**Hand-over note: carton packing hall, end-of-line palletizing**

The customer packs cartons by hand onto pallets, and people's backs suffer. They want a column-mounted palletizing cobot: one jointed arm with its own console, serving two pallets in turn. Other packers on our list ask for the same. We expect about 200 a year, at a middle price.

**The work**
- Cartons from 300 x 200 x 150 to 600 x 400 x 400 mm, up to 20 kg, 8 a minute.
- One 1200 x 1200 mm pallet, 150 mm high, on each side, at most 0.8 m apart. The station must know whether each is there.
- Stacks up to 2.2 m above the floor.
- The conveyor ends behind the station, with carton tops at 1.0 m.
- Arm reach 1860 mm, returning to the same spot within 1 mm.
- On quiet days they will fit their own tools, pointed in any direction. Tool flange to ISO 9409-1-50-4-M6.

**The site**
- Floor space for the station itself: 2.1 x 1.2 m. The floor is concrete and may be drilled.
- It gets moved between lines by a small fork truck with forks up to 150 x 50 mm. Keep it under 550 kg.
- Single-phase 230 V, 3.3 kW at most. Plant air at 6 bar.
- Dry hall, 5 to 35 °C, much cardboard dust.
- People change one pallet while the other is being filled. The site adds its own area scanner, and the station must stop on its signal. ISO 10218 applies, with stop functions to PL d.

**Our means**
We have the usual machine builder's shop: cutting, bending, welding, turning, milling, coating and assembly. Outside we can call on foundries, forges, moulders, extruders, platers, board assemblers, and the trade in drives, gears, bearings and pneumatics.

The designer's answer:

## What the far corner asks

The hardest carton is the smallest one in a pallet's outer front corner. With the pallets 670 mm apart, its centre lies 1537 mm from the column's axis. The wrist and gripper put the cup lips 379 mm below the wrist's centre and 150 mm ahead of it, so the wrist must stand 1377 mm out from the shoulder. Its height runs from 0.68 m (first layer) to 2.68 m (top layer, with 0.1 m to come in over it).

With links of 960 and 900 mm:

| Shoulder height | First layer, far corner | Top layer, far corner |
|---|---|---|
| Fixed at 1424 mm | 1566 mm | 1863 mm, out of reach |
| Fixed at 1924 mm | 1856 mm, arm straight | 1570 mm |
| Lifting from 1424 to 1924 mm | 1566 mm | 1570 mm |

A fixed shoulder at 1.68 m would reach both, at 1702 mm. But on the top layer the middle of its upper arm would cross the pallet's near edge at 2.14 m, below the top of a finished stack. I take a lifting column with 500 mm stroke: the upper arm then crosses at 2.40 m, and 290 mm of reach stay in hand on both layers. The conveyor's cartons are in reach at any lift height (with the lift up, the wrist hangs 545 mm below the shoulder and the cups still reach 1.9 m out), so the lift need only move per layer, not per carton.

## Main choices

| Question | Taken | Loses | Why |
|---|---|---|---|
| Axes | six | four, always plumb | the customer's tools must point any way |
| Joint gears | strain wave | planetary | 3 arcmin of play is 1.6 mm at 1860 mm |
| Lift drive | ball screw, 10 mm lead | toothed belt on a 20-tooth pulley | 1.4 kN needs 22 N m to hold on the belt, 2.2 N m on the screw |
| Joint housings | sand castings | milling from solid | the base housing alone would start as a 20 kg block |

The elbow folds the forearm back beside the upper arm. The tool's axis then runs only 20 mm beside the upper tube's, so the load's weight hardly twists the tube.

## What each axis needs and gets

Carton and gripper weigh about 27 kg. Needs include the arm's own estimated weight.

| Axis | Need | Rated / peak | Working of the rating |
|---|---|---|---|
| Base | swings, no gravity | 510 / 760 N m | 6.4 N m x 100 x 0.8 |
| Shoulder | up to 700 N m palletizing; 920 stretched level, gripper plumb | 815 / 1147 N m | 6.4 x 160 x 0.8 |
| Elbow | up to 445 N m, gripper plumb | 450 / 800 N m | 4.7 x 120 x 0.8 |
| Wrists | 40 N m plumb, from carton and gripper alone; with the gripper sideways about 103 if the load's centre is at the cups, 142 for a 400 mm carton | 82 / 178 N m | 400 W at 3500 rpm, 100:1, three quarters left |
| Lift | 1.4 kN | 4 / 9 kN | 3.18 N m x 2.4 x 2π x 0.9 / 10 mm |

Of the shoulder's 920 N m, the load makes 27 x 9.81 x 2.01 = 532. The brakes hold 600, 1360 and 720 N m at base, shoulder and elbow.

The structure follows the shoulder's 1147 N m peak:
- Upper tube, 110 x 4: 34 MPa.
- Column, 180 x 180 x 5: 6 MPa.
- Guide blocks, 172 mm apart in height: the weight also hangs 150 mm off the screw, so (1147 + 1400 x 0.15) / 0.172 / 2 = 4 kN each.
- Base joint's output bearing: 9.6 kN as a couple across its 120 mm roller circle.

## Joints that come off whole

All six joints share one build: crossed roller bearing, hub, strain wave gear, frameless motor, brake, encoders and drive board, stacked along one axis. Three sizes cover them. Each ends in a keyed spigot held by radial screws from outside: twelve M8, twelve M6 or six M5. A joint can be changed without opening its gear.

The trunk cable runs through the middle. In the arm joints its 16 x 11 mm plug, 19.4 mm across corners, passes a 21 mm liner. Plates over the boards grip the cable, so the twist stays between fixed points. The caps are closed and gasketed against cardboard dust, and a pad leads the board's heat into them.

## Lift, base and cabinet

The column hangs on two size 25 rails and four blocks. A servo turns the screw through a 48:20 belt, giving 208 mm/s. A 5 N m brake sits on the screw itself and holds 3.1 kN; the lift drive closes it if the belt breaks. Rubber buffers end the stroke.

The base is a welded T, 150 mm high. Its crossbeam stops the pallets and carries a sensor for each, set behind steel. The right wing ends just past its sensor; the left one is longer. Two pockets, 192 x 72 mm inside, take the forks. Four feet are anchored, because the moving arm can lift a foot by up to an estimated 1 kN.

## Gripper

24 bellows cups of 38 mm, with check valves, sit under a vacuum box. Turned crosswise, the smallest carton still covers 12. At half vacuum they hold 12 x 1134 mm² x 0.05 MPa = 680 N, against 196 N of weight. The pull of the swings and leaks through the cardboard aren't in this sum, and have to be tested.

## Pieces and processes at 200 a year

| Pieces | Material | Process and what it asks |
|---|---|---|
| Base, mast, column | S235 | laser cut or sawn, welded; rail and arm seats milled afterwards |
| Cabinet, door, covers | DC01, 2 mm | laser cut, cabinet panels bent, powder coated |
| Housings, elbow adapter | A356 | sand cast round one core, drafted; milled at three ends |
| Caps, vacuum box | 6061-T6 | milled from plate |
| Gear and motor cases, collars | 6061-T6 | turned; pilots at gear and motor have 0.02 mm play |
| Hubs, output flanges | 7075-T6 | turned, drilled |
| Rotor shafts, wire tubes | 42CrMo4 | turned, ground |
| Link tubes | 6061-T6 | sawn, bonded to their ends in a jig |

Motors, gears, bearings, brakes, encoders, rails, screw, cups, valves and controls are bought.

## Power, air and stops

A 48 V supply feeds the arm through two contactors in series; the lift drive runs on mains. The trunk goes down a cable chain and parts at a blind-mate plug under the arm. The vacuum hose starts on the moving column, since the lift would otherwise drag it.

The stop buttons and the safety controller act on a two-channel safety relay. The drives ramp down, and 1 s later power and brake supply drop. The scanner plugs in at the rear and starts the same ramp through the safety controller.

## Assembly and service

Weld and coat the base; fit mast, screw and column; add controls, then lower the cabinet over them. Build, grease and run in each joint on the bench, and join the arm from the base outward. Hatches open onto belt and lift. The arm lifts off with its foot plate after six screws, once the vacuum hose is freed.

## Check against the brief

| Target | Verdict |
|---|---|
| 20 kg at every pallet place | to be tested: shoulder 700 of 815 N m, elbow 445 of 450 |
| 20 kg stretched level | missed as a lasting load: 920 against 815 N m rated; short spells only. Question to the buyer: must it work there for long? Then the shoulder needs a 7.2 N m motor (920 / 160 / 0.8) and a gear above size 45, which catalogues allow about 820 N m on average; both are heavier and dearer |
| Reach 1860 mm | met: 960 + 900 |
| 2.2 m stacks | reach met, 1570 of 1860 mm; clearance with both stacks full to be tested: the shoulder's cap sweeps 328 mm round the column's axis with the upper arm upright, but 336 with it level, and a stack begins at 335. The controller must keep the upper arm from swinging past a stack while level, and how far cartons may bulge or overhang has to be worked out, or the pallets must stand further apart |
| 8 cartons a minute | to be tested: two 110° base swings at 180°/s take 1.2 s of 7.5 s, plus run-up |
| Return within 1 mm | to be tested |
| Pallets at most 0.8 m apart, sensed | gap met: 670 mm; one sensor each, to be tested: both look 63 mm in from the pallet's edge, since 100 mm further in they might see into a fork opening. Their plates are 105 mm wide; one of 165 mm would run into the side wall |
| Floor space 2.1 x 1.2 m | met: 1904 x 1080 mm over the feet |
| Under 550 kg; forks | estimated 460 kg, to be weighed; forks fit the pockets, if the truck can set them 750 mm apart: the buyer has to tell us, and if it can't, the pockets must move closer together |
| 230 V, 3.3 kW | to be tested: the supplies could give 4.2 kW together, so the controller holds their sum to 2.9 kW, which at an estimated 90% draws 3.2 kW |
| Air at 6 bar | met: the regulator takes 10 bar |
| Tool flange | met for circle, threads, pilot, dowel and rim: its end is turned down from 98 to 63 mm over a height of 6 mm, or a tool that centres on the rim wouldn't fit. That leaves 5.5 mm of wall over its socket. The wrists' peak puts 178 000 / (π x 31.5²) x 9.5 = 543 N mm on each mm of rim, so 6 x 543 / 5.5² = 108 MPa; 6061-T6 yields at about 240. That leaves out the corner at the rim's foot, which is drawn sharp: it needs a radius, and its fatigue has to be worked out |
| Tools pointed any way | met in motion, with six axes; 20 kg sideways is missed as a lasting load: 103 to 142 against the wrists' 82 N m rating, so short spells only. Does the buyer need it for longer? Then the wrists' motors must give 1.9 N m at speed (142 / 100 / 0.75), not 1.1, with gears to match |
| Dust, 5 to 35 °C | to be tested; the motors sit uncooled in closed housings |
| Scanner stop | connection met; stopping time to be tested |
| One pallet changed while the other is filled | missed: the scanner stops the whole arm. The safety controller must take a signal for each side and keep the arm off the one being changed; people's distance has to be worked out |
| ISO 10218, PL d | to be assessed; the safety controller is rated PL d |
| Middle price | not costed |

Open until the risk assessment to ISO 10218: force is sensed by motor current and is not safety rated, so full speed depends on the scanner or a fence. Without a signal from either, the safety controller refuses automatic running. None of the arm's joints has a hard stop, so the same controller limits each joint's angle at PL d; the overrun has to be tested. The 0.02 mm pilots need gauging.

The model that follows doesn't have the signal for each side, the radius at the tool flange's rim, or larger motors and gears for shoulder and wrists. The first two hold up its release, as do people's distance, the clearance between full stacks and the test of the joints' limits; the motors and gears wait for the buyer.

design.py (build123d, millimetres) builds the pieces and their assembly, and ends with product, the parts list, where each made piece names the folder of its shop programs. Its other words: bodies: what moves as one, the first standing still; joins: how the copies of a body hold; joints: a tree, each at 0 in the pose drawn; stops: copies that meet at the end of a range; couples: gears, screws, belts and cables; cables: drawn only; order: each copy with the way it comes from, and how far; show: about six seconds of the product at work; stands: false if it is held, hung or bolted down; mounted: what a wall, door or bench holds; yearly: how many are made in a year; spec: the ratings, loads, sizes and flows of such a product; drives: what moves each axis; tools: tool points with their payload. Part 1 of 5:

FILE: design.py
"""Palletizing station: a six-axis arm (20 kg, 1860 mm) on a lifting column behind a console."""
from dataclasses import dataclass, replace
from math import atan2, cos, degrees, hypot, pi, radians, sin, sqrt, tan

from build123d import *


# The origin lies on the floor under the first axis; the console faces -y.
PITCH = {3: 0.5, 4: 0.7, 5: 0.8, 6: 1.0, 8: 1.25, 10: 1.5, 12: 1.75}
CLEAR = {3: 3.4, 4: 4.5, 5: 5.5, 6: 6.6, 8: 9, 10: 11, 12: 13.5}
COUNTERBORE = {3: 6, 4: 8, 5: 9.5, 6: 11, 8: 14, 10: 18}
DRILL_POINT = 0.3  # length of a 118 degree point, in diameters
SLIP, BOND, PRESS, LEAD = 0.08, 0.06, 0.01, 0.5  # play of a pilot and of a bonded seat, grip of a bearing seat, lead-in chamfer
PILOT, PIN_PLAY = 0.02, 0.2  # play of the pilots that centre a gear (H7/h6, gauged), and of a dowel in its loose hole

# ---- Base
DECK_W, DECK_Y0, DECK_Y1, DECK_Z, DECK_T = 670, -1000, 770, 150, 10
BEAM_LEFT, BEAM_Y = 620, 500
BEAM_RIGHT = 460
WALL_T, WALL_Z = 8, 30
WALL_H = DECK_Z - DECK_T - WALL_Z
RIB_X, PAD_Y0, PAD_Y1, PAD_T, DECK_HOLE = 176, -340, -138, 15, (-60, 119)  # ribs and column pad under the deck
FORK_W, FORK_H, FORK_T, FORK_R, FORK_Y = 200, 80, 4, 8, (-520, 230)  # fork pockets
FORK_PLAY = (4, 3)  # of their windows, in width and height; EN 10219 allows the tube 1.6 and 0.8
FOOT_W, FOOT_T, FOOT_H, FOOT_L, FOOT_X, FOOT_BEND = 76, 8, 86, 52, 300, 12
FOOT_HOLES = [(x, z) for x in (-23, 23) for z in (42, 68)]
FOOT_PAD_T, FOOT_PAD_Z, FOOT_PAD_H, ANCHOR_D, ANCHOR_Y = 15, 30, 73, 15, 35
ANCHOR_M, ANCHOR_H = 12, 25  # floor anchors: at full speed and reach the arm lifts each of two feet with under 1 kN
REAR_FOOT_IN, RIB_HOLE_Y, BASE_HOLE = 60, 590, 26  # rear feet and cable ways
EYE_Z, EYE_H, EYE_T, EYE_WINDOW, EYE_EDGE = 92, 82, 2, 40, 11
LEFT_EYE, RIGHT_EYE = (-398, 105), (398, 105)  # x and width of the pallet sensors' plates
EYE_D, EYE_L, EYE_HOLE, EYE_NUT_T, EYE_SINK = 18, 53, 16, 4, 0.5  # each sensor stands behind its plate, so that a pallet stops on steel

# ---- Cabinet
SHEET, SHEET_BEND = 2, 2
CAB_W, CAB_Y0, CAB_Y1, CAB_CORNER = 364, -990, 150, 20
KNEE_Z, TOP_Z, TOP_Y0, TOP_Y1 = 950, 1180, -660, -490
HOOD_Z = 980  # height of the cabinet behind the console
CAB_FLANGE_W, CAB_FLANGE_Y0, CAB_FLANGE_Y1 = 24, -962, 140
CAB_SCREW_X, CAB_SCREW_Y = 196, (-935, -585, -235, 115)
GLASS_W, GLASS_H, GLASS_T, GLASS_R, GLASS_AT = 320, 356, 4, 22, 210
LCD_W, LCD_H, LCD_AT = 306, 232, 245
BUTTON_AT, BUTTON_PITCH, PANEL_HOLE = 62, 48, 22.3
LAMP_X, LAMP_Y, LAMP_D = 144, -600, 46
ISOLATOR_Z, ISOLATOR_W = 672, 64
FILTER_Z, FILTER_W, FILTER_HOLE, OUTLET_Y, OUTLET_Z = 268, 148, 124, -250, 850
DOOR_Y0, DOOR_Y1, DOOR_Z0, DOOR_Z1, DOOR_LAP, DOOR_GAP, FOAM_T = -900, -420, 220, 890, 14, 2.2, 3
HINGE_Z, HINGE_D, HINGE_L, HINGE_OFF, LATCH_IN, DOOR_SWING = (300, 810), 12, 30, 7, 48, 120
STIFFENER_W, STIFFENER_T, STILE_L, STILE_X, DOOR_RAIL_L, GASKET_W = 25, 2, 565, 130, 420, 6  # inside the door
COVER_LAP, CLINCH_HOLE = 20, 6.4
BELT_HATCH, LIFT_HATCH = ((0, -280), 200, 280), ((-150, 565), 500, 670)  # middle, width and height of the service openings in the hood and the right side
PEG_Z, PEG_NECK, PEG_HEAD, KEYHOLE_L = 840, 5, 9, 9  # the lift cover hangs on two pegs
PULL_W, PULL_H, PULL_DEPTH, PULL_Z, PULL_PITCH = 90, 34, 16, 700, 300  # its recessed grips
INLET_X, INLET_Z, REGULATOR_X, REGULATOR_Z, REGULATOR_PITCH = -120, 260, -40, 600, 40  # rear panel
REAR_PORTS = {"Guard socket": 400, "Conveyor socket": 450, "Rear stop button": 900}  # their heights on the rear panel, over the inlet
DUCT_Y0, DUCT_L, SIGNAL_DUCT_Z, DUCT_BORE = -390, 410, 330, 16  # steel ducts lead the mains cord and the signals past the lift
BOARD_X, BOARD_Y0, BOARD_Y1, BOARD_TOP, BOARD_T, BOARD_FOOT = 148, -930, -430, 860, 4, 50  # backplate and controls
BOARD_STAYS = [(y, 840) for y in (-900, -460)]
DECK_EARTH, PANEL_EARTH, DOOR_EARTH = (60, -460), (-390, 440), (-480, 440)
BOARD_SCREWS = [(BOARD_X - 30, y) for y in (-900, -680, -460)]
DIN_Z, DIN_Y, DIN_L, DIN_SCREWS, EARTH = 760, -680, 440, (-205, 205), (-470, 680)
CONTROLS = {  # y, z, width, height, depth
    "Arm supply": (-760, 320, 278, 178, 64), "Lift drive": (-520, 320, 60, 170, 150),
    "Controller": (-780, 560, 220, 140, 50), "Safety controller": (-635, 560, 56, 140, 70), "Brake chopper": (-560, 560, 80, 150, 40)}
MODULES = {  # y, width, height, depth
    "Breaker": (-870, 36, 82, 70), "Logic supply": (-810, 63, 125, 113), "Safety relay": (-745, 45, 100, 110), "Arm breaker": (-696, 36, 82, 70),
    "Contactor": (-650, 45, 78, 86), "Terminal block": (-540, 62, 58, 46), "Precharge relay": (-494, 22.5, 90, 70)}
CONTACTOR_PITCH = 50

# ---- Lift
STROKE = 500
COLUMN_W, COLUMN_T, COLUMN_R, HEAD_Z, HEAD_T = 180, 5, 10, 1286, 17
ARM_PLATE_T, ARM_PLATE_SEAT, ARM_PLATE_PITCH, ARM_DOWEL, ARM_DOWEL_X = 15, 4.5, 140, 8, 76
ARM_DOWEL_ASIDE = 10  # one dowel stands aside, so the arm goes on one way only
DOCK_D, DOCK_NOSE, DOCK_MATE, DOCK_FLANGE_D, DOCK_FLANGE_T = 32, 24, 9, 54, 3  # the trunk's plug under the arm's foot, which mates once the dowels have entered
DOCK_BACK = (32, 22)  # length of its socket and of the plug behind their flanges
DOCK_CIRCLE, DOCK_ANGLES, DOCK_THREAD = 44, (0, 135, 225), 9  # three unevenly spaced screws clock each half, so that the poles meet
MAST_FOOT_W, MAST_FOOT_Y0, MAST_FOOT_Y1, MAST_FOOT_T = 330, -330, -146, 25  # the foot ends behind the rails' seats, so the cutter passes it
MAST_Z = DECK_Z + MAST_FOOT_T
MAST_BOLTS = [(side * x, y) for side in (-1, 1) for x, y in ((140, -300), (60, -300), (70, -215))]
POST_X, POST_W, POST_D, POST_T, POST_R, POST_L, POST_SKIM = 118, 60, 120, 8, 12, 797, 1.5
CARRIAGE_W, CARRIAGE_T, CARRIAGE_Z0, CARRIAGE_Z1 = 296, 14, 206, 438
GUIDE_H, RAIL_W, RAIL_H, RAIL_L, RAIL_PITCH, BLOCK_W, BLOCK_L, BLOCK_PITCH, BLOCK_Z = 40, 23, 22, 800, 60, 48, 84, 35, (236, 408)  # size 25 guide
POST_Y = -COLUMN_W / 2 - CARRIAGE_T - GUIDE_H
RAIL_HOLES = [POST_L - RAIL_L / 2 + k * RAIL_PITCH for k in range(-6, 7)]
BLOCK_HOLES = [(x * BLOCK_PITCH / 2, y * BLOCK_PITCH / 2) for x in (-1, 1) for y in (-1, 1)]
SCREW_Y, SCREW_D, SCREW_LEAD, JOURNAL_D, DRIVE_END_D = -150, 25, 10, 20, 17
NUT_D, NUT_FLANGE_D, NUT_FLANGE_T, NUT_L, NUT_CIRCLE, NUT_PLAY = 40, 62, 12, 64, 51, 1
BUFFER_D, BUFFER_H, BUFFER_X, BUFFER_Y = 40, 40, 34, -212  # they can be squeezed 20 mm before anything hard meets
BRACKET_Z, BRACKET_T, BRACKET_W, BRACKET_Y, BRACKET_X, BRACKET_HOLE, BRACKET_THREAD = MAST_Z + BUFFER_H, 30, 136, -232, (36, 56), 12, 19
FLOOR_Z, FLOOR_T = 256, 10
BRIDGE_Z, BRIDGE_T, BRIDGE_D = BRACKET_Z + BRACKET_T + STROKE + BUFFER_H, 40, 70
UNIT_W, UNIT_H, UNIT_AXIS, UNIT_PITCH, UNIT_SEAT, UNIT_THREAD = 88, 60, 34, 70, 41.5, 16  # BK20 and BF20 bearing units
FIXED_UNIT, FLOATING_UNIT = (35, (-9.5, 9.5)), (21, (0,))  # their length and rows of screws
SEAT_Y, SEAT_W, SEAT_STOCK = SCREW_Y - UNIT_AXIS, 98, 2  # the units' seats are milled in one holding with the rails', once the mast is welded
SWITCH_H, SWITCH_GAP = BUFFER_H + 8, 2  # the switches see the bracket's edge just before it meets the buffers
SHELF_Z, SHELF_W, SHELF_T, SHELF_Y0, SHELF_Y1, SHELF_HOLE = BRIDGE_Z + BRIDGE_T, 160, 10, -410, -106, 44
SHELF_SCREWS, SHELF_PLAY = [(x * 64, y) for x in (-1, 1) for y in (-198, -236)], 2  # the shelf is set true to the screw before they are tightened
SCREW_BRAKE = (83.5, 17, 60, 76, 4, 20)  # outside, height, disc, bolt circle, screw, its length
BRAKE_LEAD = (25, -275)  # where its lead passes the shelf
GUARD_W, GUARD_T, GUARD_Y0, GUARD_Y1, GUARD_H, GUARD_FOOT, GUARD_PITCH = 97, 1.5, -383, -107, 56, 22, 60
MOTOR_Y, MOTOR_W, MOTOR_L, MOTOR_PILOT, MOTOR_CIRCLE, MOTOR_SHAFT, MOTOR_SHAFT_L, MOTOR_SLOT = -339, 80, 190, 70, 90, 19, 40, 5
JACK_L, JACK_HEAD, JACK_THREAD = 60, 4, 22  # the screw that tensions the belt
PULLEY_Z, BELT_W, BELT_T, BELT_PITCH, SCREW_TEETH, MOTOR_TEETH = 858, 15, 2, 5, 48, 20
SCREW_HUB, MOTOR_HUB, FLAT = (BELT_W + 2, BELT_W + 10), (-20, -2), 0.85  # the pulleys' hubs, over and under the belt
CHAIN_X, CHAIN_Y, CHAIN_Z, CHAIN_FIXED_Z, CHAIN_PITCH, CHAIN_HOLE = 124, -24, 430, 700, 56, 26
BOX_W, BOX_H, BOX_L, BOX_T, BOX_LID_T = 180, 55, 110, 3, 3
BOX_Z = HEAD_Z - BOX_H / 2
GAUGE_X, GAUGE_W, SILENCER_X, FITTING_X, PORT_Y, EJECTOR_SCREWS, PLUG_Y = 8, 30, -22, 16, -168, (-35, 35), -182
VALVE_HOLE, VALVE_HOLE_Z, HOLDER_Z, HOLDER_X, HOLDER_PITCH = 12, 1244, 1095, 10, 48

# ---- Arm
FOOT_HIGH, FOOT_CIRCLE, FOOT_PILOT, FOOT_THREAD, FOOT_SPIGOT, FOOT_FLOOR = 40, 148, 100, 18, 4, 8
UPPER_ARM, FOREARM, FOREARM_DIP = 960, 900, 4
UPPER_D, UPPER_T, FORE_D, FORE_T, TUBE_LAP, TUBE_PLAY, TUBE_SCREW_AT = 110, 4, 90, 3, 55, 0.3, 25  # cold-drawn tubes, to each lot of which the laps are turned
SOCKET_D, SOCKET_END, ADAPTER_END, ADAPTER_NECK = 99, 180, 76, 80
GAP, LAND, SEAM_SLOPE, CAP_T, STEP_R, CORE_R, DRAFT = 1, 3, 12, 3, 5, 3, 1.5
CAP_SCREW, BOSS_D, STACK_PLAY = 3, 12, 1  # the caps' bosses are bored out, so that gear and motor go straight in
VENT_WALL, CAP_LIP, CAP_FOAM, CAP_REBATE = 2, 1.4, 1.5, 1  # the caps' slots are blind, and a foam gasket lies in a rebate behind each cap's lip
RIM_W, RIM_T, KEY_L, KEY_OUT, KEY_AT, SCREW_PLUG_T = 3, 2, 10, 2.5, 5, 2.5  # an output flange's rim and key, and the flush plugs over its screws
MARK_W, MARK_L = 3, 6  # zero marks on both sides of each joint's seam
HOSE_D, BAND_W, BAND_T, BAND_Z, STRAP_AT = 26, 22, 0.8, (1630, 2212), 280
TOOL_T, TOOL_CIRCLE, TOOL_PILOT, TOOL_DOWEL, TOOL_RIM, TOOL_RIM_H = 26, 50, 31.5, 6, 63, 6  # ISO 9409-1-50-4-M6
STEM_L, STEM_D, STEM_HEAD_D, STEM_HEAD_T, STEM_CIRCLE, STEM_SINK = 165, 38, 63, 10, 24, 2
STEM_SEAL, STEM_PIN_L, STEM_PIN_DEPTH = 34, 16, 10  # O-ring round the stem's screws, and the two dowels that turn the gripper
STEM_PIN_PLAY = 0.03  # of those dowels in the lid's reamed holes
CORD, CORD_SET = 1.5, 1.15  # all O-rings, free and squeezed
GRIP_W, GRIP_L, GRIP_R, GRIP_LID_T, GRIP_H, GRIP_WALL, GRIP_FLOOR = 250, 380, 8, 8, 31, 11, 6
GASKET_T, GASKET_SET = 2, 1.6  # free and squeezed
CUP_D, CUP_H, CUP_M, GRIP_PORT = 38, 55, 10, (-60, 120)
PLUG_M, PLUG_SPOT = 10, (-140, -13)  # plugged test ports in both sides of the box: thread, y and z
CUPS = [((i - 2.5) * 42, (k - 1.5) * 110) for i in range(6) for k in range(4)]
GRIP_SCREWS = [(x * (GRIP_W - GRIP_WALL) / 2, y) for x in (-1, 1) for y in (-165, -55, 55, 165)] + [(x, y * (GRIP_L - GRIP_WALL) / 2) for x in (-42, 42) for y in (-1, 1)]
BOSS_BOLTS, TIE_BOLTS, COLLAR_BOLTS, BOLT_START = 8, 12, 8, 22.5  # all screws of the arm and the lift go in with thread locker
BRAKE_START, BRAKE_THREAD, POST_START, BOARD_THICK, LINER_GRIP, SEAL_GRIP, END_FLOAT = 90, 7, 30, 1.6, 0.08, 0.2, 0.3
LINK_PIN, PIN_DEPTH, COLLAR_PIN_L = 5, 8, 14  # one dowel clocks each hub, output flange and collar
STACK_PINS, HOLD_BOLTS, HOLD_START, HOLD_SEAT = (45, 225), 4, 15, 8  # dowels under and over the gear case, and screws that hold the housing while the motor is out
TUBE_RING, NOTCH_W = 4, 20  # width of the wire tube's seal and bearing, and of the way out for the motor's plug
PAD_FREE, PAD_ROOM = 2.5, 3  # the thermal pad on a board's transistors, and the cap's boss over the board
BRAKE_SPIGOT, READER_SPIGOT, READER_PIN, RING_GAP, RING_KEY = 2, 1.5, 3, 1.5, 3  # pilots and a dowel place the encoders' reader, a hub and a key the output's ring
PIN_SLOT = 0.6  # that dowel lies in radial slots of brake and reader, so that their pilots alone centre them
TURN_GAP, ROTOR_RIM, ROTOR_WEB, ROTOR_HUB = 1, 7, 5, 3  # air at a stator's potted end turns; a rotor's magnets with their yoke, its web and its hub
TIE_PLATE_T, TIE_BAR, TIE_AT, TIE_HOLE, TIE_W, TIE_T = 1.5, 5, 4, 3, 2.5, 0.9  # the trunk is tied to a steel plate in front of each plug
GLAND_M, GLAND_PITCH = 20, 1.5
FUSE_L, FUSE_W, FUSE_H = 40, 13, 16
SOCKET_ANGLES = {"rim": 180, "bore": 90, "motor": 0, "brake": 55, "encoder": -55}
POWER_SOCKET, SIGNAL_SOCKET = (12, 16, 8), (6, 10, 5)  # length, width, height
SOCKET_KEY = 1.5  # the cut corner that keys a socket
MOTOR_PINS, PIN_HOLE = [(-5, 5), (-5, 0), (-5, -5)], 3


@dataclass(frozen=True)
class Kit:
    """What joints of like motor power share behind the gear."""
    name: str
    bearing: tuple  # bore, outside, width
    rear: tuple  # the rear one, which passes through the stator
    seal_d: float
    shaft_bore: float
    tube: tuple  # outside, bore, outside of its seal and bearing
    brake: tuple  # outside, height, disc, bolt circle, screw, its length
    ring: tuple  # encoder rings: outside, height
    post: float  # standoff
    post_circle: float
    board: tuple  # radius, hole, flat on the neck's side
    trunk: float  # cable
    plug: tuple  # the trunk's, which passes through the wire tube's liner: length, width, height
    poles: tuple  # their pitch and hole
    lead: float  # the motor's
    pad: tuple  # over the transistors: x, y, width, length
    brake_pilot: float
    pin_length: float  # of the dowel through brake and reader

    seat = property(lambda k: k.bearing[0] - 2)
    rotor_seat = property(lambda k: k.bearing[0] + 2)
    trunk_pins = property(lambda k: [(-k.plug[0] / 2, y * k.poles[0] / 2) for y in (1, -1)])
    board_up = property(lambda k: k.brake[1] + 2 + k.post)
    reader_d = property(lambda k: k.brake[2] + 17)
    reader_bore = property(lambda k: k.ring[0] + 1.2)
    reader_pin = property(lambda k: ring_of(k.brake[2] + 8, 1, 180))
    pin_depth = property(lambda k: k.pin_length - k.brake[1] - 2)
    plate_post = property(lambda k: (k.plug[2] + k.trunk) / 2)
    posts = property(lambda k: ring_of(k.post_circle, 3, POST_START))


@dataclass(frozen=True)
class Size:
    """A joint's size. z runs from the output seam to the cap; the neck points to -x, the bulge to +x."""
    name: str
    kit: Kit
    r: float
    bulge: float
    nose: float
    step: float
    neck_z: float
    top: float
    wall: float
    cap: tuple  # height on the neck's side, edge radius, inset of the screws, vents in a row, their width, the sides that have a row
    race: tuple  # output bearing: bore, outside, width, roller circle
    hub: tuple  # bolt circle, screw, its length, flange thickness, number of screws
    ring: tuple  # circular spline: outside, thickness, pilot
    cup: tuple  # flexspline: outside, length, boss, its bore, bolt circle, screw, its length
    tie: tuple  # bolt circle, screw, its length, foot of the motor case
    motor: tuple  # stator, its length with end turns, end turn, rotor, case
    plate_t: float
    hold: tuple  # screw between gear case and output bearing, its length
    pins: tuple  # the gear's dowels: diameter, length, depth in the gear case; length of the hub's
    spigot: tuple  # of the output flange: diameter, length; its radial screws' size, length, depth under the seam, and the wall under their heads

    land_d = property(lambda s: s.race[3] - 4)
    race_top = property(lambda s: LAND + s.race[2])
    plate_top = property(lambda s: s.race_top + s.plate_t)
    hub_top = property(lambda s: s.race_top + s.hub[3])
    hub_seat = property(lambda s: s.hub_top - 1 - s.hub[2])
    hub_seal = property(lambda s: s.hub[0] + COUNTERBORE[s.hub[1]] - 1)
    gear_seal = property(lambda s: s.ring[2] - 2 * CORD)
    throat_z = property(lambda s: s.race_top - 5)
    gear_top = property(lambda s: s.hub_top + s.cup[1])
    ring_z = property(lambda s: s.gear_top - s.ring[1])
    flange_top = property(lambda s: s.gear_top + 6)
    foot_top = property(lambda s: s.flange_top + s.tie[3])
    front_z = property(lambda s: s.flange_top + 3 - s.kit.bearing[2])
    stator_z = property(lambda s: s.flange_top + 3 + TURN_GAP)
    stator_top = property(lambda s: s.stator_z + s.motor[1])
    rear_z = property(lambda s: s.stator_top + TURN_GAP)
    case_top = property(lambda s: s.rear_z + s.kit.bearing[2] + 3)
    brake_top = property(lambda s: s.case_top + s.kit.brake[1])
    board_z = property(lambda s: s.case_top + s.kit.board_up)
    shaft_top = property(lambda s: s.brake_top + 2 + s.kit.ring[1])
    tube_z = property(lambda s: s.hub_top - 10)
    tube_top = property(lambda s: s.shaft_top + RING_GAP + s.kit.ring[1])
    nose_x = property(lambda s: s.r + s.bulge - s.nose)
    hub_holes = property(lambda s: ring_of(s.hub[0], s.hub[4], BOLT_START))
    tie_holes = property(lambda s: ring_of(s.tie[0], TIE_BOLTS))
    hold_holes = property(lambda s: ring_of(s.tie[0], HOLD_BOLTS, HOLD_START))
    hub_pin = property(lambda s: ring_of(s.hub[0], 1, BOLT_START - 180 / s.hub[4]))
    lower_pin = property(lambda s: ring_of(s.tie[0], 1, STACK_PINS[0]))
    upper_pin = property(lambda s: ring_of(s.tie[0], 1, STACK_PINS[1]))
    lower_pin_z = property(lambda s: s.plate_top + s.pins[2] - s.pins[1])
    boss_z = property(lambda s: s.board_z + BOARD_THICK + PAD_ROOM)
    tie_plate_z = property(lambda s: s.board_z + BOARD_THICK + s.kit.plate_post)
    spoke_depth = property(lambda s: s.spigot[3] - s.spigot[5] + 1.5 * PITCH[s.spigot[2]])

    def seam(s, x):
        return s.top - s.cap[0] - (x + s.r) * tan(radians(SEAM_SLOPE))

    @property
    def cap_screws(s):
        near, far = s.r - s.cap[2], s.nose - s.cap[2]
        return [(-near * cos(radians(40)), y * near * sin(radians(40))) for y in (-1, 1)] + [(s.nose_x + far * cos(radians(38)), y * far * sin(radians(38))) for y in (-1, 1)]

    @property
    def vents(s):
        return [(k - (s.cap[3] - 1) / 2) * (2 * s.cap[4] + 1) for k in range(s.cap[3])]


@dataclass(frozen=True)
class Neck:
    """A housing's side neck. It ends in a face for a collar, or in a socket that takes the output flange of a joint."""
    d: float
    length: float
    wall: float
    pilot: float
    circle: float = 0
    screw: int = 0
    depth: float = 0
    takes: Size = None

    holes = property(lambda n: ring_of(n.circle, COLLAR_BOLTS, BOLT_START))
    pin = property(lambda n: between(n.circle, COLLAR_BOLTS))


def neck_for(s, d, length):
    return Neck(d, length, s.spigot[1], s.spigot[0], takes=s)


ARM = Kit("Arm", (40, 52, 7), (40, 52, 7), 47, 28, (25, 22, 32), (93.5, 19, 66, 85, 4, 20), (48, 3), 10, 73, (56, 28, 44), 7, (12, 16, 11), (10, PIN_HOLE), 7, (34.5, -7, 13, 40), 60, 26)
WRIST = Kit("Wrist", (30, 42, 7), (30, 37, 4), 37, 17, (15, 13, 21), (66, 14, 46, 57, 3, 16), (38, 2.5), 10, 47, (38, 17, 29), 4.5, (12, 10, 7.5), (6, 1.9), 4, (19.5, -5, 8, 26), 42, 20)
LARGE = Size("Large", ARM, 87, 28, 65, 30, 98, 220, 6, (20, 8, 4.5, 6, 6, (-1, 1)), (80, 165, 22, 120), (97, 8, 45, 15, 16),
             (155, 19, 125), (115, 58, 72, 36, 54, 12, 25), (140, 8, 100, 7), (120, 50, 6, 90, 126), 12, (6, 35), (6, 40, 10, 35), (138, 18, 8, 16, 10, 4))
MEDIUM = Size("Medium", ARM, 76, 22, 58, 40, 90, 208, 5, (20, 8, 4, 6, 6, (-1,)), (65, 138, 20, 102), (82, 6, 40, 13, 16),
              (135, 17, 107), (101, 53, 64, 32, 50, 10, 20), (120, 8, 90, 6), (100, 48, 5, 74, 106), 10, (6, 30), (6, 35, 7, 32), (120, 16, 6, 16, 9, 6))
SMALL = Size("Small", WRIST, 50, 14, 40, 24, 92, 164, 4.5, (14, 5, 4, 4, 4, (-1,)), (35, 92, 15, 62), (47, 6, 35, 11, 8),
             (85, 10, 67), (62, 37, 40, 20, 30, 6, 12), (75, 4, 65, 5), (62, 34, 4, 46, 67), 8, (3, 25), (4, 28, 8, 26), (82, 14, 5, 12, 8, 3))
BASE_NECK = neck_for(LARGE, 172, 98)
SHOULDER_NECK = Neck(162, 112, 15, 90, 140, 8, 18)
ELBOW_NECK = Neck(143, 85, 12, 90, 124, 6, 15)
ADAPTER_SIDE = neck_for(MEDIUM, 150, ADAPTER_NECK)
WRIST_NECK = neck_for(SMALL, 98, 58)
COLLARS = {SHOULDER_NECK: (6, 17, 5), ELBOW_NECK: (12, 29, 7)}  # rim, height of the cone, screw seat
WRIST_COLLAR_T, WRIST_COLLAR_D, WRIST_COLLAR_BORE, WRIST_COLLAR_WALL, CAP_SEAT, BOSS_L = 5, 96, 50, 5, 10, 20
UPPER_L = UPPER_ARM - sum(neck.length + collar[1] for neck, collar in COLLARS.items())
FORE_START = SOCKET_END - TUBE_LAP
ADAPTER_SCREW_Z = MEDIUM.neck_z - SOCKET_END + TUBE_SCREW_AT
FORE_L = FOREARM - FORE_START - WRIST_NECK.length - WRIST_COLLAR_T


# ---- Features
def ring_of(d, count, start=0.0):
    return [(d / 2 * cos(radians(start + k * 360 / count)), d / 2 * sin(radians(start + k * 360 / count))) for k in range(count)]


def between(d, count):
    """The place between the second and third screws of a bolt circle."""
    return ring_of(d, 1, BOLT_START + 1.5 * 360 / count)


def radial(angle, z):
    """A plane through the axis at height z; its own z runs outward."""
    return Plane((0, 0, z), x_dir=(0, 0, 1), z_dir=(cos(radians(angle)), sin(radians(angle)), 0))


def spokes(s, on=Plane.XY):
    """The planes of the screws round an output flange: between the hub's screws, on the two sides where a neck stands clear of its housing."""
    angles = [BOLT_START + (k + 0.5) * 360 / s.hub[4] for k in range(s.hub[4])]
    return [Plane(on.location * radial(angle, -s.spigot[4]).location) for angle in angles if 30 < angle % 180 < 150]


def block(x0, x1, y0, y1, z0, z1, mode=Mode.ADD):
    with Locations(((x0 + x1) / 2, (y0 + y1) / 2, (z0 + z1) / 2)):
        Box(abs(x1 - x0), abs(y1 - y0), abs(z1 - z0), mode=mode)


def slab(w, h, r, z0, z1, at=(0, 0), on=Plane.XY, mode=Mode.ADD):
    with BuildSketch(on.offset(min(z0, z1))) as outline, Locations(at):
        RectangleRounded(w, h, r) if r else Rectangle(w, h)
    extrude(outline.sketch, abs(z1 - z0), dir=on.z_dir, mode=mode)


def prism(points, z0, z1, on=Plane.XY, mode=Mode.ADD):
    with BuildSketch(on.offset(z0)) as outline:
        Polygon(*points, align=None)
    extrude(outline.sketch, z1 - z0, dir=on.z_dir, mode=mode)


def rounds(d, z0, z1, spots=((0, 0),), on=Plane.XY, mode=Mode.ADD):
    with Locations(*[on.location * Pos(x, y, (z0 + z1) / 2) for x, y in spots]):
        Cylinder(d / 2, abs(z1 - z0), mode=mode)


def drill(d, z0, z1, spots=((0, 0),), on=Plane.XY):
    rounds(d, z0, z1, spots, on, Mode.SUBTRACT)


def tap(m, z, depth, spots, on=Plane.XY):
    """Blind threads from z downward (upward if depth is negative), drilled two pitches further."""
    way = 1 if depth > 0 else -1
    drill(m, z, z - depth, spots, on)
    drill(tap_drill(m), z, z - depth - way * 2 * PITCH[m], spots, on)


def tap_drill(m):
    return round(m - PITCH[m] + 0.01, 1)


def hexagon(flats, z0, z1, mode=Mode.ADD):
    prism(ring_of(flats / cos(pi / 6), 6), z0, z1, mode=mode)


def broken(section):
    """A half section's corners (r, z), with those that have a third number chamfered by it."""
    out = []
    for before, p, after in zip(section[-1:] + section[:-1], section, section[1:] + section[:1]):
        for q in (before, after) if len(p) > 2 else (None,):
            f = p[2] / hypot(q[0] - p[0], q[1] - p[1]) if q else 0
            out.append((p[0] + f * (q[0] - p[0]), p[1] + f * (q[1] - p[1])) if q else p)
    return out


def turned(section, mode=Mode.ADD):
    with BuildSketch(Plane.XZ) as half:
        Polygon(*broken(section), align=None)
    revolve(half.sketch, Axis.Z, mode=mode)


def folded(line, t, radius, on, w0, w1):
    """Sheet along a middle line drawn on a plane, from w0 to w1 along the plane's normal."""
    with BuildSketch(on.offset(w0)) as section:
        with BuildLine():
            FilletPolyline(*line, radius=radius + t / 2)
        trace(line_width=t)
    extrude(section.sketch, w1 - w0, dir=on.z_dir)


def notch(width, x, z0, z1, angle=0, on=Plane.XY):
    """A round-ended slot that runs outward from x."""
    with BuildSketch(on.offset(z0)) as slot, Locations(Rot(0, 0, angle) * Pos(x + width / 2, 0)):
        SlotCenterToCenter(width, width)
    extrude(slot.sketch, z1 - z0, dir=on.z_dir, mode=Mode.SUBTRACT)


def flat_bore(d, z0, z1):
    """A bore with one flat, 0.8 deep, on its +x side."""
    with BuildSketch(Plane.XY.offset(z0)) as bore:
        Circle(d / 2)
        with Locations((d - 0.8, 0)):
            Rectangle(d, d, mode=Mode.SUBTRACT)
    extrude(bore.sketch, z1 - z0, mode=Mode.SUBTRACT)


# ---- Standard parts
def cap_screw(m, length):
    """ISO 4762."""
    head, key = {3: (5.5, 2.5), 4: (7, 3), 5: (8.5, 4), 6: (10, 5), 8: (13, 6), 10: (16, 8), 12: (18, 10)}[m]
    with BuildPart() as p:
        turned([(0, -length), (m / 2, -length, min(0.12 * m, 0.6)), (m / 2, 0), (head / 2, 0), (head / 2, m, 0.09 * m), (0, m)])
        hexagon(key, 0.45 * m, m, Mode.SUBTRACT)
    return p.part


def button_screw(m, length):
    """ISO 7380."""
    head, key = {3: (5.7, 2), 4: (7.6, 2.5), 5: (9.5, 3), 6: (10.5, 4)}[m]
    with BuildPart() as p:
        turned([(0, -length), (m / 2, -length, min(0.12 * m, 0.6)), (m / 2, 0), (head / 2, 0), (head / 2, 0.08 * m), (0.45 * head, 0.22 * m), (0.35 * head, 0.42 * m), (0.2 * head, 0.55 * m), (0, 0.55 * m)])
        hexagon(key, 0.22 * m, m, Mode.SUBTRACT)
    return p.part


def hex_screw(m, flats, head, length):
    """ISO 4017."""
    with BuildPart() as p:
        turned([(0, -length), (m / 2, -length, 0.1 * m), (m / 2, 0), (0, 0)])
        hexagon(flats, 0, head)
    return p.part


def nut(m, flats, height):
    with BuildPart() as p:
        hexagon(flats, 0, height)
        drill(m, 0, height)
    return p.part


def washer(bore, outside, height):
    with BuildPart() as p:
        rounds(outside, 0, height)
        drill(bore, 0, height)
    return p.part


def set_screw(m, length):
    """ISO 4026."""
    with BuildPart() as p:
        turned([(0, -length), (m / 2, -length, 0.12 * m), (m / 2, 0), (0, 0)])
        hexagon(m / 2, -m / 2, 0, Mode.SUBTRACT)
    return p.part


def clinch_nut():
    """Self-clinching nut M5."""
    return revolved([(2.5, -0.9), (CLINCH_HOLE / 2, -0.9), (CLINCH_HOLE / 2, 0), (4.35, 0), (4.35, 2), (2.5, 2)])


def o_ring(bore, cord):
    with BuildPart() as p:
        Torus((bore + cord) / 2, cord / 2)
    return p.part


def dowel(d, length):
    with BuildPart() as p:
        turned([(0, 0), (d / 2, 0, 0.1 * d), (d / 2, length, 0.1 * d), (0, length)])
    return p.part


def standoff(m, flats, length, stud):
    """Male-female hexagon standoff."""
    with BuildPart() as p:
        hexagon(flats, 0, length)
        rounds(m, -stud, 0)
        drill(m, max(length - 2.4 * m, 1), length)
    return p.part


def bearing_ring(d, circle, width, gap, holes=()):
    """A bearing's inner or outer ring, from its seat d to the rolling circle; the rolling row stands as a ridge on the inner ring."""
    side = 1 if d > circle else -1
    edge, tip, half = circle / 2 + side * gap / 2, circle / 2 + gap / 2 + 0.12 * width + side * 0.02, width / 4
    with BuildPart() as p:
        turned([(d / 2, 0, 0.3), (edge, 0), (edge, width / 2 - half), (circle / 2 + side * 0.02, width / 2 - half), (tip, width / 2),
                (circle / 2 + side * 0.02, width / 2 + half), (edge, width / 2 + half), (edge, width), (d / 2, width, 0.3)])
        for hole, spots in holes:
            drill(hole, 0, width, spots)
    return p.part


def ball_ring(bore, outside, width, outer):
    parting = bore + (outside - bore) / 3
    return washer(parting + 0.06, outside, width) if outer else washer(bore, parting, width)


# ---- Housings and caps
def egg(s, inset, z, half=False):
    """A housing's outline: a half circle, two flanks and a nose. half: the bulge's side only."""
    r, nose = s.r - inset, s.nose - inset
    flank = (s.nose_x ** 2 + r * r - nose * nose) / (2 * (r - nose))
    turn = atan2(flank - r, s.nose_x)
    x, y = s.nose_x + nose * cos(turn), nose * sin(turn)
    with BuildSketch(Plane.XY.offset(z)) as outline:
        with BuildLine():
            Line((0, r), (0, -r)) if half else ThreePointArc((0, r), (-r, 0), (0, -r))
            RadiusArc((0, -r), (x, -y), -flank)
            ThreePointArc((x, -y), (s.nose_x + nose, 0), (x, y))
            RadiusArc((x, y), (0, r), -flank)
        make_face()
    return outline.sketch


def seam_plane(s, lift=0.0):
    return Plane((-s.r, 0, s.seam(-s.r) + lift), x_dir=(0, 1, 0), z_dir=(sin(radians(SEAM_SLOPE)), 0, cos(radians(SEAM_SLOPE))))


def neck_plane(s):
    """Its z runs out along the neck from the joint's axis."""
    return Plane((0, 0, s.neck_z), x_dir=(0, 0, 1), z_dir=(-1, 0, 0))


def body_of(s, z0, edge, half):
    """The egg-shaped body from z0 up, with its lower edge rounded and its lower face drafted from the parting at y = 0."""
    with BuildPart() as p:
        extrude(egg(s, 0, z0, half), s.top + 10 - z0)
        fillet(p.edges().group_by(Axis.Z)[0].filter_by(GeomType.CIRCLE), edge)
        rise = 2 * s.r * tan(radians(DRAFT))
        prism([(-2 * s.r, z0 + rise), (0, z0), (2 * s.r, z0 + rise), (2 * s.r, z0 - 1), (-2 * s.r, z0 - 1)], -2 * s.r, 2 * s.r, Plane.YZ, Mode.SUBTRACT)
    return p.part


def skin_of(s, neck, stock=0.0):
    """A joint housing's outside, with stock on the faces that are machined."""
    with BuildPart() as p:
        rounds(2 * s.r, GAP - stock, s.top + 10)
        add(body_of(s, s.step, STEP_R, True))
        rounds(neck.d, 0, neck.length + stock, on=neck_plane(s))
        split(bisect_by=seam_plane(s, stock), keep=Keep.BOTTOM)
    return p.part


def room_of(s, neck, floor, bulge_floor):
    """The cored room above floor, which runs out past the seam, less the bosses of the cap's screws."""
    with BuildPart() as side:
        rounds(neck.d - 2 * s.wall - 1, 0, neck.length - neck.wall, on=neck_plane(s))
        split(bisect_by=Plane.XY.offset(floor), keep=Keep.TOP)
    with BuildPart() as p:
        extrude(egg(s, s.wall, bulge_floor), s.top + 10 - bulge_floor)
        if bulge_floor > floor:
            rounds(2 * (s.r - s.wall), floor, bulge_floor)
        fillet(p.edges().group_by(Axis.Z)[0], CORE_R)
        add(side.part)
        for x, y in s.cap_screws:
            drill(BOSS_D, s.seam(x) - BOSS_L, s.top + 10, [(x, y)])
    return p.part


def housing_room(s, neck):
    floor, bulge_floor = s.plate_top + 2, max(s.plate_top + 2, s.step + s.wall + 1)
    return room_of(s, neck, floor if bulge_floor > floor + CORE_R else bulge_floor, bulge_floor)


def socket_section(s, z=0.0):
    """The bore that takes an output flange, from its face at z inward."""
    r = s.spigot[0] / 2
    return [(r + RIM_W + LEAD, z), (r + RIM_W + LEAD, z - RIM_T), (r, z - RIM_T, LEAD), (r, z - s.spigot[1] - 0.5)]


def socket_holes(s, on=Plane.XY):
    """The slot for an output flange's key and the holes for its screws, in a socket whose face is on."""
    d, _, m, _, _, seat = s.spigot
    notch(LINK_PIN + PILOT, -d / 2 - KEY_OUT, -PIN_DEPTH, 0, 180, on)
    for spoke in spokes(s, on):
        drill(CLEAR[m], d / 2 - 2, d / 2 + seat, on=spoke)
        drill(COUNTERBORE[m], d / 2 + seat, d, on=spoke)


def machine_neck(s, neck):
    on = neck_plane(s).offset(neck.length)
    drill(neck.pilot, -neck.wall - 0.5, 0, on=on)
    with Locations(on.offset(-LEAD / 2 - (RIM_T if neck.takes else 0))):
        Cone(neck.pilot / 2, neck.pilot / 2 + LEAD, LEAD, mode=Mode.SUBTRACT)
    if neck.takes:
        drill(2 * socket_section(neck.takes)[0][0], -RIM_T, 0, on=on)
        socket_holes(neck.takes, on)
        notch(MARK_W, neck.d / 2, -MARK_L, 0, -90, on)
    else:
        tap(neck.screw, 0, neck.depth, neck.holes, on)
        drill(LINK_PIN, -PIN_DEPTH, 0, neck.pin, on)


def machine_cap_seats(s):
    for x, y in s.cap_screws:
        drill(CAP_SCREW + 1, s.seam(x) - 1, s.top, [(x, y)])
        tap(CAP_SCREW, s.seam(x) - 1, 20 - CAP_SEAT + 1, [(x, y)])


def housing(s, neck):
    """Sand-cast shell; the output bearing lies under its inner plate, the gear case on it."""
    with BuildPart() as p:
        add(skin_of(s, neck))
        add(housing_room(s, neck), mode=Mode.SUBTRACT)
        bore, pilot, seat = (s.race[1] + PILOT) / 2, s.ring[2] / 2, s.ring[0] / 2 + 0.8
        turned([(0, GAP), (bore + LEAD, GAP), (bore, GAP + LEAD), (bore, s.race_top), (pilot, s.race_top), (pilot, s.plate_top),
                (seat, s.plate_top), (seat, s.plate_top + 6), (0, s.plate_top + 6)], Mode.SUBTRACT)
        drill(s.ring[0] + STACK_PLAY, s.plate_top + 6, s.top)
        drill(CLEAR[s.tie[1]], s.race_top, s.plate_top, s.tie_holes)
        drill(CLEAR[s.hold[0]], s.race_top, s.plate_top, s.hold_holes)
        drill(s.pins[0] + PIN_PLAY, s.race_top, s.plate_top, s.lower_pin)
        notch(MARK_W, s.r, GAP, GAP + MARK_L, 90)
        machine_neck(s, neck)
        machine_cap_seats(s)
    return p.part


def make_base_housing():
    return housing(LARGE, BASE_NECK)


def make_shoulder_housing():
    return housing(LARGE, SHOULDER_NECK)


def make_elbow_housing():
    return housing(MEDIUM, ELBOW_NECK)


def make_wrist_housing():
    return housing(SMALL, WRIST_NECK)


def adapter_skin(stock=0.0):
    s = MEDIUM
    with BuildPart() as p:
        add(body_of(s, s.neck_z - ADAPTER_END, 10, False))
        rounds(SOCKET_D, s.neck_z - SOCKET_END - stock, s.neck_z)
        rounds(ADAPTER_SIDE.d, 0, ADAPTER_NECK + stock, on=neck_plane(s))
        split(bisect_by=seam_plane(s, stock), keep=Keep.BOTTOM)
    return p.part


def adapter_room():
    s, floor = MEDIUM, MEDIUM.neck_z - ADAPTER_END + 9
    with BuildPart() as p:
        add(room_of(s, ADAPTER_SIDE, floor, floor))
        rounds(FORE_D - 5, s.neck_z - SOCKET_END - 10, floor)
    return p.part


def make_elbow_adapter():
    """Joins the elbow's output to the forearm tube; hollow, with the elbow's cap."""
    s, mouth = MEDIUM, MEDIUM.neck_z - SOCKET_END
    with BuildPart() as p:
        add(adapter_skin())
        add(adapter_room(), mode=Mode.SUBTRACT)
        bore = (FORE_D + TUBE_PLAY) / 2
        turned([(0, mouth), (bore + LEAD, mouth), (bore, mouth + LEAD), (bore, mouth + TUBE_LAP), (0, mouth + TUBE_LAP)], Mode.SUBTRACT)
        drill(CLEAR[3], -SOCKET_D, SOCKET_D, [(0, ADAPTER_SCREW_Z)], Plane.YZ)
        machine_neck(s, ADAPTER_SIDE)
        machine_cap_seats(s)
    return p.part


def vent_depth(s):
    return s.cap[1] + 3


def cap_pocket(s, roof=False):
    """The outline of a cap's pocket, which leaves pillars round the screws; under the roof it also leaves a wall behind the slots."""
    pillar, half = COUNTERBORE[CAP_SCREW] / 2 + 2, s.r - vent_depth(s) - s.cap[4] / 2 - VENT_WALL
    x, y = s.cap_screws[1]
    with BuildSketch() as pocket:
        add(egg(s, s.wall - 1, 0))
        with Locations(*s.cap_screws):
            Circle(pillar, mode=Mode.SUBTRACT)
        for side in s.cap[5] if roof else ():
            with Locations((0, side * (half + s.r))):
                Rectangle(4 * s.r, 2 * s.r, mode=Mode.SUBTRACT)
            if half - y < 2 * pillar:
                with Locations(Pos(x, side * y) * Rot(0, 0, side * 50)):
                    Rectangle(4 * pillar, 2 * pillar, align=(Align.MIN, Align.CENTER), mode=Mode.SUBTRACT)
        on_wall = egg(s, s.wall - 1, 0).wire()
        corners = [v for v in pocket.vertices() if abs(abs(v.Y) - half) < 0.01 or v.distance_to(on_wall) < 0.01 and min(hypot(v.X - a, v.Y - b) for a, b in s.cap_screws) < pillar + 1]
        fillet(corners, 9 if s.r > 60 else 6)
    return pocket.sketch


def gasket_plane(s):
    """The seam, with x down its slope."""
    down = Vector(cos(radians(SEAM_SLOPE)), 0, -sin(radians(SEAM_SLOPE)))
    return Plane(seam_plane(s).origin + down * s.r, x_dir=down, z_dir=seam_plane(s).z_dir)


def seam_outline(s, inset):
    """A housing's outline on the seam, where it is longer."""
    return egg(replace(s, bulge=(2 * s.r + s.bulge) / cos(radians(SEAM_SLOPE)) - 2 * s.r), inset, 0)


def cap_gasket(s):
    """Self-adhesive closed-cell foam, squeezed by a third when the cap's lip meets the housing; it passes inside the screws."""
    screws = [((x + s.r) / cos(radians(SEAM_SLOPE)) - s.r, y) for x, y in s.cap_screws]
    with BuildSketch() as opening:
        add(seam_outline(s, s.wall))
        with Locations(*screws):
            Circle(BOSS_D / 2, mode=Mode.SUBTRACT)
    with BuildPart() as p:
        extrude(seam_outline(s, CAP_LIP + 0.2), CAP_FOAM, dir=(0, 0, 1))
        extrude(opening.sketch, CAP_FOAM, dir=(0, 0, 1), mode=Mode.SUBTRACT)
        for x, y in screws:
            notch(CAP_SCREW + 1, hypot(x, y), 0, CAP_FOAM, degrees(atan2(y, x)))
    return p.part


def make_large_cap_gasket():
    return cap_gasket(LARGE)


def make_medium_cap_gasket():
    return cap_gasket(MEDIUM)


def make_small_cap_gasket():
    return cap_gasket(SMALL)


def cap(s):
    """Closed, milled cap that meets its housing on a slanted seam, with blind slots on its rim; a boss inside takes the heat of the drive board."""
    low = s.seam(s.r + s.bulge) - 1
    with BuildPart() as p:
        extrude(egg(s, 0, low), s.top - low)
        fillet(p.edges().group_by(Axis.Z)[-1], s.cap[1])
        with BuildSketch(Plane.XY.offset(low)) as pocket:
            add(cap_pocket(s))
        extrude(pocket.sketch, s.boss_z - low, mode=Mode.SUBTRACT)
        with BuildSketch(Plane.XY.offset(s.boss_z)) as roof:
            add(cap_pocket(s, True))
        extrude(roof.sketch, s.top - CAP_T - s.boss_z, mode=Mode.SUBTRACT)
        slab(*s.kit.pad[2:], 2, s.boss_z, s.top - CAP_T, s.kit.pad[:2])
        split(bisect_by=seam_plane(s), keep=Keep.TOP)
        with BuildSketch(gasket_plane(s)) as rebate:
            add(seam_outline(s, CAP_LIP))
        extrude(rebate.sketch, CAP_REBATE, both=True, mode=Mode.SUBTRACT)
        with BuildSketch(Plane.XY.offset(s.top - vent_depth(s))) as vents, Locations(*[(x, y * s.r) for x in s.vents for y in s.cap[5]]):
            SlotCenterToCenter(2 * vent_depth(s), s.cap[4], rotation=90)
        extrude(vents.sketch, vent_depth(s), mode=Mode.SUBTRACT)
        drill(CLEAR[CAP_SCREW], low, s.top, s.cap_screws)
        for x, y in s.cap_screws:
            drill(COUNTERBORE[CAP_SCREW], s.seam(x) + CAP_SEAT, s.top, [(x, y)])
    return p.part


def make_large_cap():
    return cap(LARGE)


def make_medium_cap():
    return cap(MEDIUM)


def make_small_cap():
    return cap(SMALL)


# ---- Inside the joints
def hub_section(s):
    spigot, rim, boss = (s.race[0] - PILOT) / 2, s.hub_seal / 2 + 2, (s.cup[3] - PILOT) / 2
    seat, bore = s.kit.tube[0] / 2, s.kit.tube[1] / 2
    nose = (s.race[0] - SLIP) / 2  # only the bearing centres the gear, so the output flange's pilot has more play
    return [(spigot - 3.5, -2), (nose, -2, LEAD), (nose, LAND), (spigot, LAND + 1), (spigot, s.race_top), (s.hub_seal / 2, s.race_top), (s.hub_seal / 2, s.race_top + CORD_SET), (rim, s.race_top + CORD_SET, 0.3),
            (rim, s.hub_top, LEAD), (boss, s.hub_top), (boss, s.hub_top + 4, LEAD), (seat, s.hub_top + 4, LEAD), (seat, s.tube_z), (bore, s.tube_z), (bore, s.throat_z)]


def boss_t(s):
    return 5 if s.cup[5] < 8 else 7


def boss_depth(s):
    return s.cup[6] - boss_t(s) + 1.5 * PITCH[s.cup[5]]


def hub_pin_depth(s):
    return s.pins[3] - PIN_DEPTH - s.race[2] + 0.5


def hub(s):
    """Output hub, which the flexspline drives. Screws from the output flange clamp the bearing's inner ring to it; their locker seals its threads."""
    with BuildPart() as p:
        turned(hub_section(s))
        drill(s.hub[1], s.race_top, s.hub_top, s.hub_holes)
        tap(s.cup[5], s.hub_top, boss_depth(s), ring_of(s.cup[4], BOSS_BOLTS))
        drill(LINK_PIN + PIN_PLAY, s.race_top, s.race_top + hub_pin_depth(s), s.hub_pin)
    return p.part


def spigot_section(s, top=0.0):
    """What goes into a socket, from its foot up to the rim."""
    r = (s.spigot[0] - PILOT) / 2
    return [(r, -s.spigot[1], LEAD), (r, -RIM_T), (r + RIM_W, -RIM_T, 0.3), (r + RIM_W, top)]


def spigot_holes(s):
    r = s.spigot[0] / 2
    floor = radial(0, -KEY_AT).offset(r + KEY_OUT - KEY_L)
    drill(LINK_PIN, 0, KEY_L - KEY_OUT, on=floor)
    with Locations(floor):
        Cone(0, LINK_PIN / 2, DRILL_POINT * LINK_PIN, align=(Align.CENTER, Align.CENTER, Align.MAX), mode=Mode.SUBTRACT)
    for spoke in spokes(s):
        tap(s.spigot[2], r, s.spoke_depth, [(0, 0)], spoke)

def output_flange_section(s):
    bore, throat = s.race[0] / 2, (GLAND_M - 4 if s is MEDIUM else s.race[0] - 5) / 2
    return [(throat, -s.spigot[1], 1), *spigot_section(s), (s.land_d / 2, 0), (s.land_d / 2, LAND, 0.3), (bore, LAND, LEAD), (bore, -LAND), (throat, -LAND, 1)]


def output_flange(s):
    """Stays on its joint, which comes off the next link whole by the radial screws. Their friction bears 1990, 1080 and 260 N m in the three sizes."""
    with BuildPart() as p:
        turned(output_flange_section(s))
        drill(CLEAR[s.hub[1]], s.hub_seat, LAND, s.hub_holes)
        drill(COUNTERBORE[s.hub[1]], -s.spigot[1], s.hub_seat, s.hub_holes)
        drill(LINK_PIN, LAND - PIN_DEPTH, LAND, s.hub_pin)
        spigot_holes(s)
    return p.part


def make_large_output_flange():
    return output_flange(LARGE)


def make_medium_output_flange():
    """A gland in its floor takes the trunk's twist before the fuse."""
    with BuildPart() as p:
        add(output_flange(MEDIUM))
        drill(GLAND_M, -MEDIUM.spigot[1], 0)
    return p.part


def make_small_output_flange():
    return output_flange(SMALL)


def gear_case_section(s):
    """Three O-rings close the grease room inside all screw holes: under this spigot, under the circular spline's and under the front flange's."""
    bore, spigot, pilot, outside = s.cup[0] / 2 + 1, (s.ring[2] - PILOT) / 2, s.ring[2] / 2, s.ring[0] / 2
    low, floor = gear_seal_seats(s)[0] + CORD_SET, gear_seal_seats(s)[1]
    return [(bore, low), (spigot, low, 0.3), (spigot, s.plate_top), (outside, s.plate_top, LEAD), (outside, s.ring_z, LEAD), (pilot, s.ring_z, 0.3), (pilot, floor), (bore, floor)]


def gear_seal_seats(s):
    return s.race_top, s.ring_z - 3 - CORD_SET, s.gear_top - 2.5 - CORD_SET


def front_flange_section(s):
    seal, seat, spigot, outside, inner = s.kit.seal_d / 2, (s.kit.bearing[1] - PRESS) / 2, (s.ring[2] - PILOT) / 2, s.ring[0] / 2, (s.motor[0] + BOND - PILOT) / 2
    low, high = gear_seal_seats(s)[2] + CORD_SET, s.flange_top + 3
    return [(seal, low, LEAD), (spigot, low, 0.3), (spigot, s.gear_top), (outside, s.gear_top, LEAD), (outside, s.flange_top, LEAD), (inner, s.flange_top), (inner, high, LEAD),
            (seat, high, LEAD), (seat, s.front_z), (seal, s.front_z)]


def motor_case_section(s):
    bore, seat, outside, foot, stop = (s.motor[0] + BOND) / 2, (s.kit.rear[1] + BOND / 2) / 2, s.motor[4] / 2, s.ring[0] / 2, s.stator_top - s.motor[2]
    floor, pilot, top = s.rear_z + s.kit.rear[2] + END_FLOAT, (s.kit.brake_pilot - PILOT) / 2, s.case_top + BRAKE_SPIGOT
    return [(bore, s.flange_top, LEAD), (foot, s.flange_top, LEAD), (foot, s.foot_top, LEAD), (outside, s.foot_top), (outside, s.case_top, 1), (pilot, s.case_top), (pilot, top, LEAD),
            (seat - 1.2, top, LEAD), (seat - 1.2, floor), (seat, floor), (seat, s.rear_z, LEAD), (bore - 1.5, s.rear_z), (bore - 1.5, stop), (bore, stop)]


def tied_ring(s, section):
    """A ring over the gear case, on its dowel."""
    with BuildPart() as p:
        turned(section)
        drill(CLEAR[s.tie[1]], 0, s.foot_top, s.tie_holes)
        drill(s.pins[0] + PIN_PLAY, 0, s.foot_top, s.upper_pin)
    return p.part


def gear_case(s):
    with BuildPart() as p:
        turned(gear_case_section(s))
        drill(CLEAR[s.tie[1]], s.plate_top, s.ring_z, s.tie_holes)
        drill(CLEAR[s.hold[0]], s.plate_top, s.ring_z, s.hold_holes)
        drill(COUNTERBORE[s.hold[0]], s.plate_top + HOLD_SEAT, s.ring_z, s.hold_holes)
        drill(s.pins[0] + PIN_PLAY, s.plate_top, s.ring_z, s.lower_pin)
        drill(s.pins[0], s.ring_z - s.pins[2], s.ring_z, s.upper_pin)
    return p.part


def lead_z(s):
    return s.stator_top - 1.5


def lead_notch(s):
    """Centre and floor of the notch that the motor's lead and plug pass; it runs just past the stator's shoulder."""
    return s.motor[0] / 2 + 4, s.stator_top - s.motor[2] - 1


def motor_case(s):
    with BuildPart() as p:
        add(tied_ring(s, motor_case_section(s)))
        tap(s.kit.brake[4], s.case_top, BRAKE_THREAD, ring_of(s.kit.brake[3], 3, BRAKE_START))
        drill(READER_PIN, s.case_top - s.kit.pin_depth, s.case_top, s.kit.reader_pin)
        notch(NOTCH_W, *lead_notch(s), s.case_top)
    return p.part


def wave_span(s):
    return s.ring_z + 0.5, s.gear_top - 3.5


def journals(s):
    """The ground lengths under the seal and the two bearings."""
    return [(wave_span(s)[1], s.flange_top + 3), (s.rear_z, s.case_top + 4)]


def rotor_shaft_section(s, stock=0.0):
    k = s.kit
    bore, end, journal, middle, collar = k.shaft_bore / 2, (k.seat - BOND) / 2, (k.bearing[0] + PRESS) / 2 + stock, k.rotor_seat / 2, k.rotor_seat / 2 + 1
    low, high, stop, seat = wave_span(s)[0], s.shaft_top, s.stator_z + s.motor[2], (k.tube[2] - PRESS) / 2
    return [(bore, low + TUBE_RING), (seat, low + TUBE_RING), (seat, low, 0.3), (end, low, 0.3), (end, wave_span(s)[1]), (journal, wave_span(s)[1], 0.3), (journal, s.flange_top + 3), (middle, s.flange_top + 3), (middle, stop - 3),
            (collar, stop - 3), (collar, stop), (middle, stop), (middle, s.rear_z, 0.3), (journal, s.rear_z), (journal, s.case_top + 4, 0.3), (end, s.case_top + 4), (end, high, 0.3),
            (seat, high, 0.3), (seat, high - TUBE_RING), (bore, high - TUBE_RING)]


def shaft_flats(s):
    """The flats' distance from the axis, and where they lie: under the wave generator and the brake's disc."""
    return s.kit.seat / 2 - FLAT, [wave_span(s), (s.case_top + 4, s.shaft_top)]


def rotor_shaft(s):
    x, spans = shaft_flats(s)
    with BuildPart() as p:
        turned(rotor_shaft_section(s))
        for z0, z1 in spans:
            block(x, s.r, -s.r, s.r, z0, z1, Mode.SUBTRACT)
    return p.part


def wire_tube_section(s, stock=0.0):
    """Ground steel tube: a lip seal in the rotor shaft's front end runs on it, and a ball bearing in the rear end centres its encoder ring."""
    outside, bore = (s.kit.tube[0] - PILOT) / 2 + stock, s.kit.tube[1] / 2
    return [(bore, s.tube_z, 0.2), (outside, s.tube_z, 0.3 + stock), (outside, s.tube_top, 0.4 + stock), (bore, s.tube_top, 0.2)]


def wire_tube(s):
    with BuildPart() as p:
        turned(wire_tube_section(s))
        block(0, s.r, -RING_KEY / 2, RING_KEY / 2, s.tube_top - s.kit.ring[1] - 0.5, s.tube_top, Mode.SUBTRACT)
    return p.part


def revolved(section):
    with BuildPart() as p:
        turned(section)
    return p.part


def make_large_hub():
    return hub(LARGE)


def make_medium_hub():
    return hub(MEDIUM)


def make_small_hub():
    return hub(SMALL)


def make_large_gear_case():
    return gear_case(LARGE)


def make_medium_gear_case():
    return gear_case(MEDIUM)


def make_small_gear_case():
    return gear_case(SMALL)


def make_large_front_flange():
    return tied_ring(LARGE, front_flange_section(LARGE))


def make_medium_front_flange():
    return tied_ring(MEDIUM, front_flange_section(MEDIUM))


def make_small_front_flange():
    return tied_ring(SMALL, front_flange_section(SMALL))


def make_large_motor_case():
    return motor_case(LARGE)


def make_medium_motor_case():
    return motor_case(MEDIUM)


def make_small_motor_case():
    return motor_case(SMALL)


def make_large_rotor_shaft():
    return rotor_shaft(LARGE)


def make_medium_rotor_shaft():
    return rotor_shaft(MEDIUM)


def make_small_rotor_shaft():
    return rotor_shaft(SMALL)


def make_large_wire_tube():
    return wire_tube(LARGE)


def make_medium_wire_tube():
    return wire_tube(MEDIUM)


def make_small_wire_tube():
    return wire_tube(SMALL)


def socket_place(k, name):
    """Where a socket's mouth lies on the board; it opens along its +x."""
    at = {"rim": k.board[2] - 4, "bore": 3 * k.trunk + 1}.get(name, k.board[0] - 1.5)
    return Rot(0, 0, SOCKET_ANGLES[name]) * Pos(at, 0, BOARD_THICK) * Rot(0, 0, 180 * (name == "bore"))


def drive_board(k):
    r, hole, flat = k.board
    with BuildPart() as p:
        rounds(2 * r, 0, BOARD_THICK)
        block(-r, -flat, -r, r, 0, BOARD_THICK, Mode.SUBTRACT)
        drill(hole, 0, BOARD_THICK)
        drill(3.2, 0, BOARD_THICK, k.posts)
        for name, pins, d in (("rim", k.trunk_pins, k.poles[1]), ("bore", k.trunk_pins, k.poles[1]), ("motor", MOTOR_PINS, PIN_HOLE)):
            drill(d, -BOARD_THICK, 0, pins, Plane(socket_place(k, name)))
    return p.part


def make_arm_drive_board():
    return drive_board(ARM)


def make_wrist_drive_board():
    return drive_board(WRIST)


def socket(length, width, height, pins=(), hole=PIN_HOLE, d_shaped=False):
    """Board socket, keyed by one cut corner, or by two where its plug must pass a wrist's liner."""
    corner = (width / 2, height, SOCKET_KEY) if d_shaped else (width / 2, height)
    with BuildPart() as p:
        prism(broken([(-width / 2, 0), (width / 2, 0), corner, (-width / 2, height, SOCKET_KEY)]), -length, 0, Plane.YZ)
        block(-2.5, -2, -width, width, height - 0.5, height, Mode.SUBTRACT)
        if pins:
            rounds(hole - 0.3, -BOARD_THICK - 1, 0, pins)
    return p.part


def tie_plate(k):
    """Stands on two of the board's posts, across the mouths of the trunk's sockets: it keeps the plugs in, and takes the trunk's twist and weight."""
    (x, y), ties = k.posts[0], [socket_place(k, name) * Pos(TIE_AT, 0, -BOARD_THICK) for name in ("rim", "bore")]
    end = ties[0].position.X
    with BuildPart() as p:
        with BuildSketch() as outline:
            with Locations(((x + end) / 2, y)):
                SlotCenterToCenter(x - end, TIE_BAR)
            with Locations((end, y / 2)):
                Rectangle(TIE_BAR, y)
            with Locations(*k.posts[:2]):
                Circle(3.5)
                Circle(1.6, mode=Mode.SUBTRACT)
            with Locations(*ties):
                RectangleRounded(2 * TIE_AT - 1, k.trunk + 9, 0.5)
                with GridLocations(0, k.trunk + TIE_T, 1, 2):
                    Circle(TIE_HOLE / 2, mode=Mode.SUBTRACT)
        extrude(outline.sketch, TIE_PLATE_T)
    return p.part


def make_arm_tie_plate():
    return tie_plate(ARM)


def make_wrist_tie_plate():
    return tie_plate(WRIST)
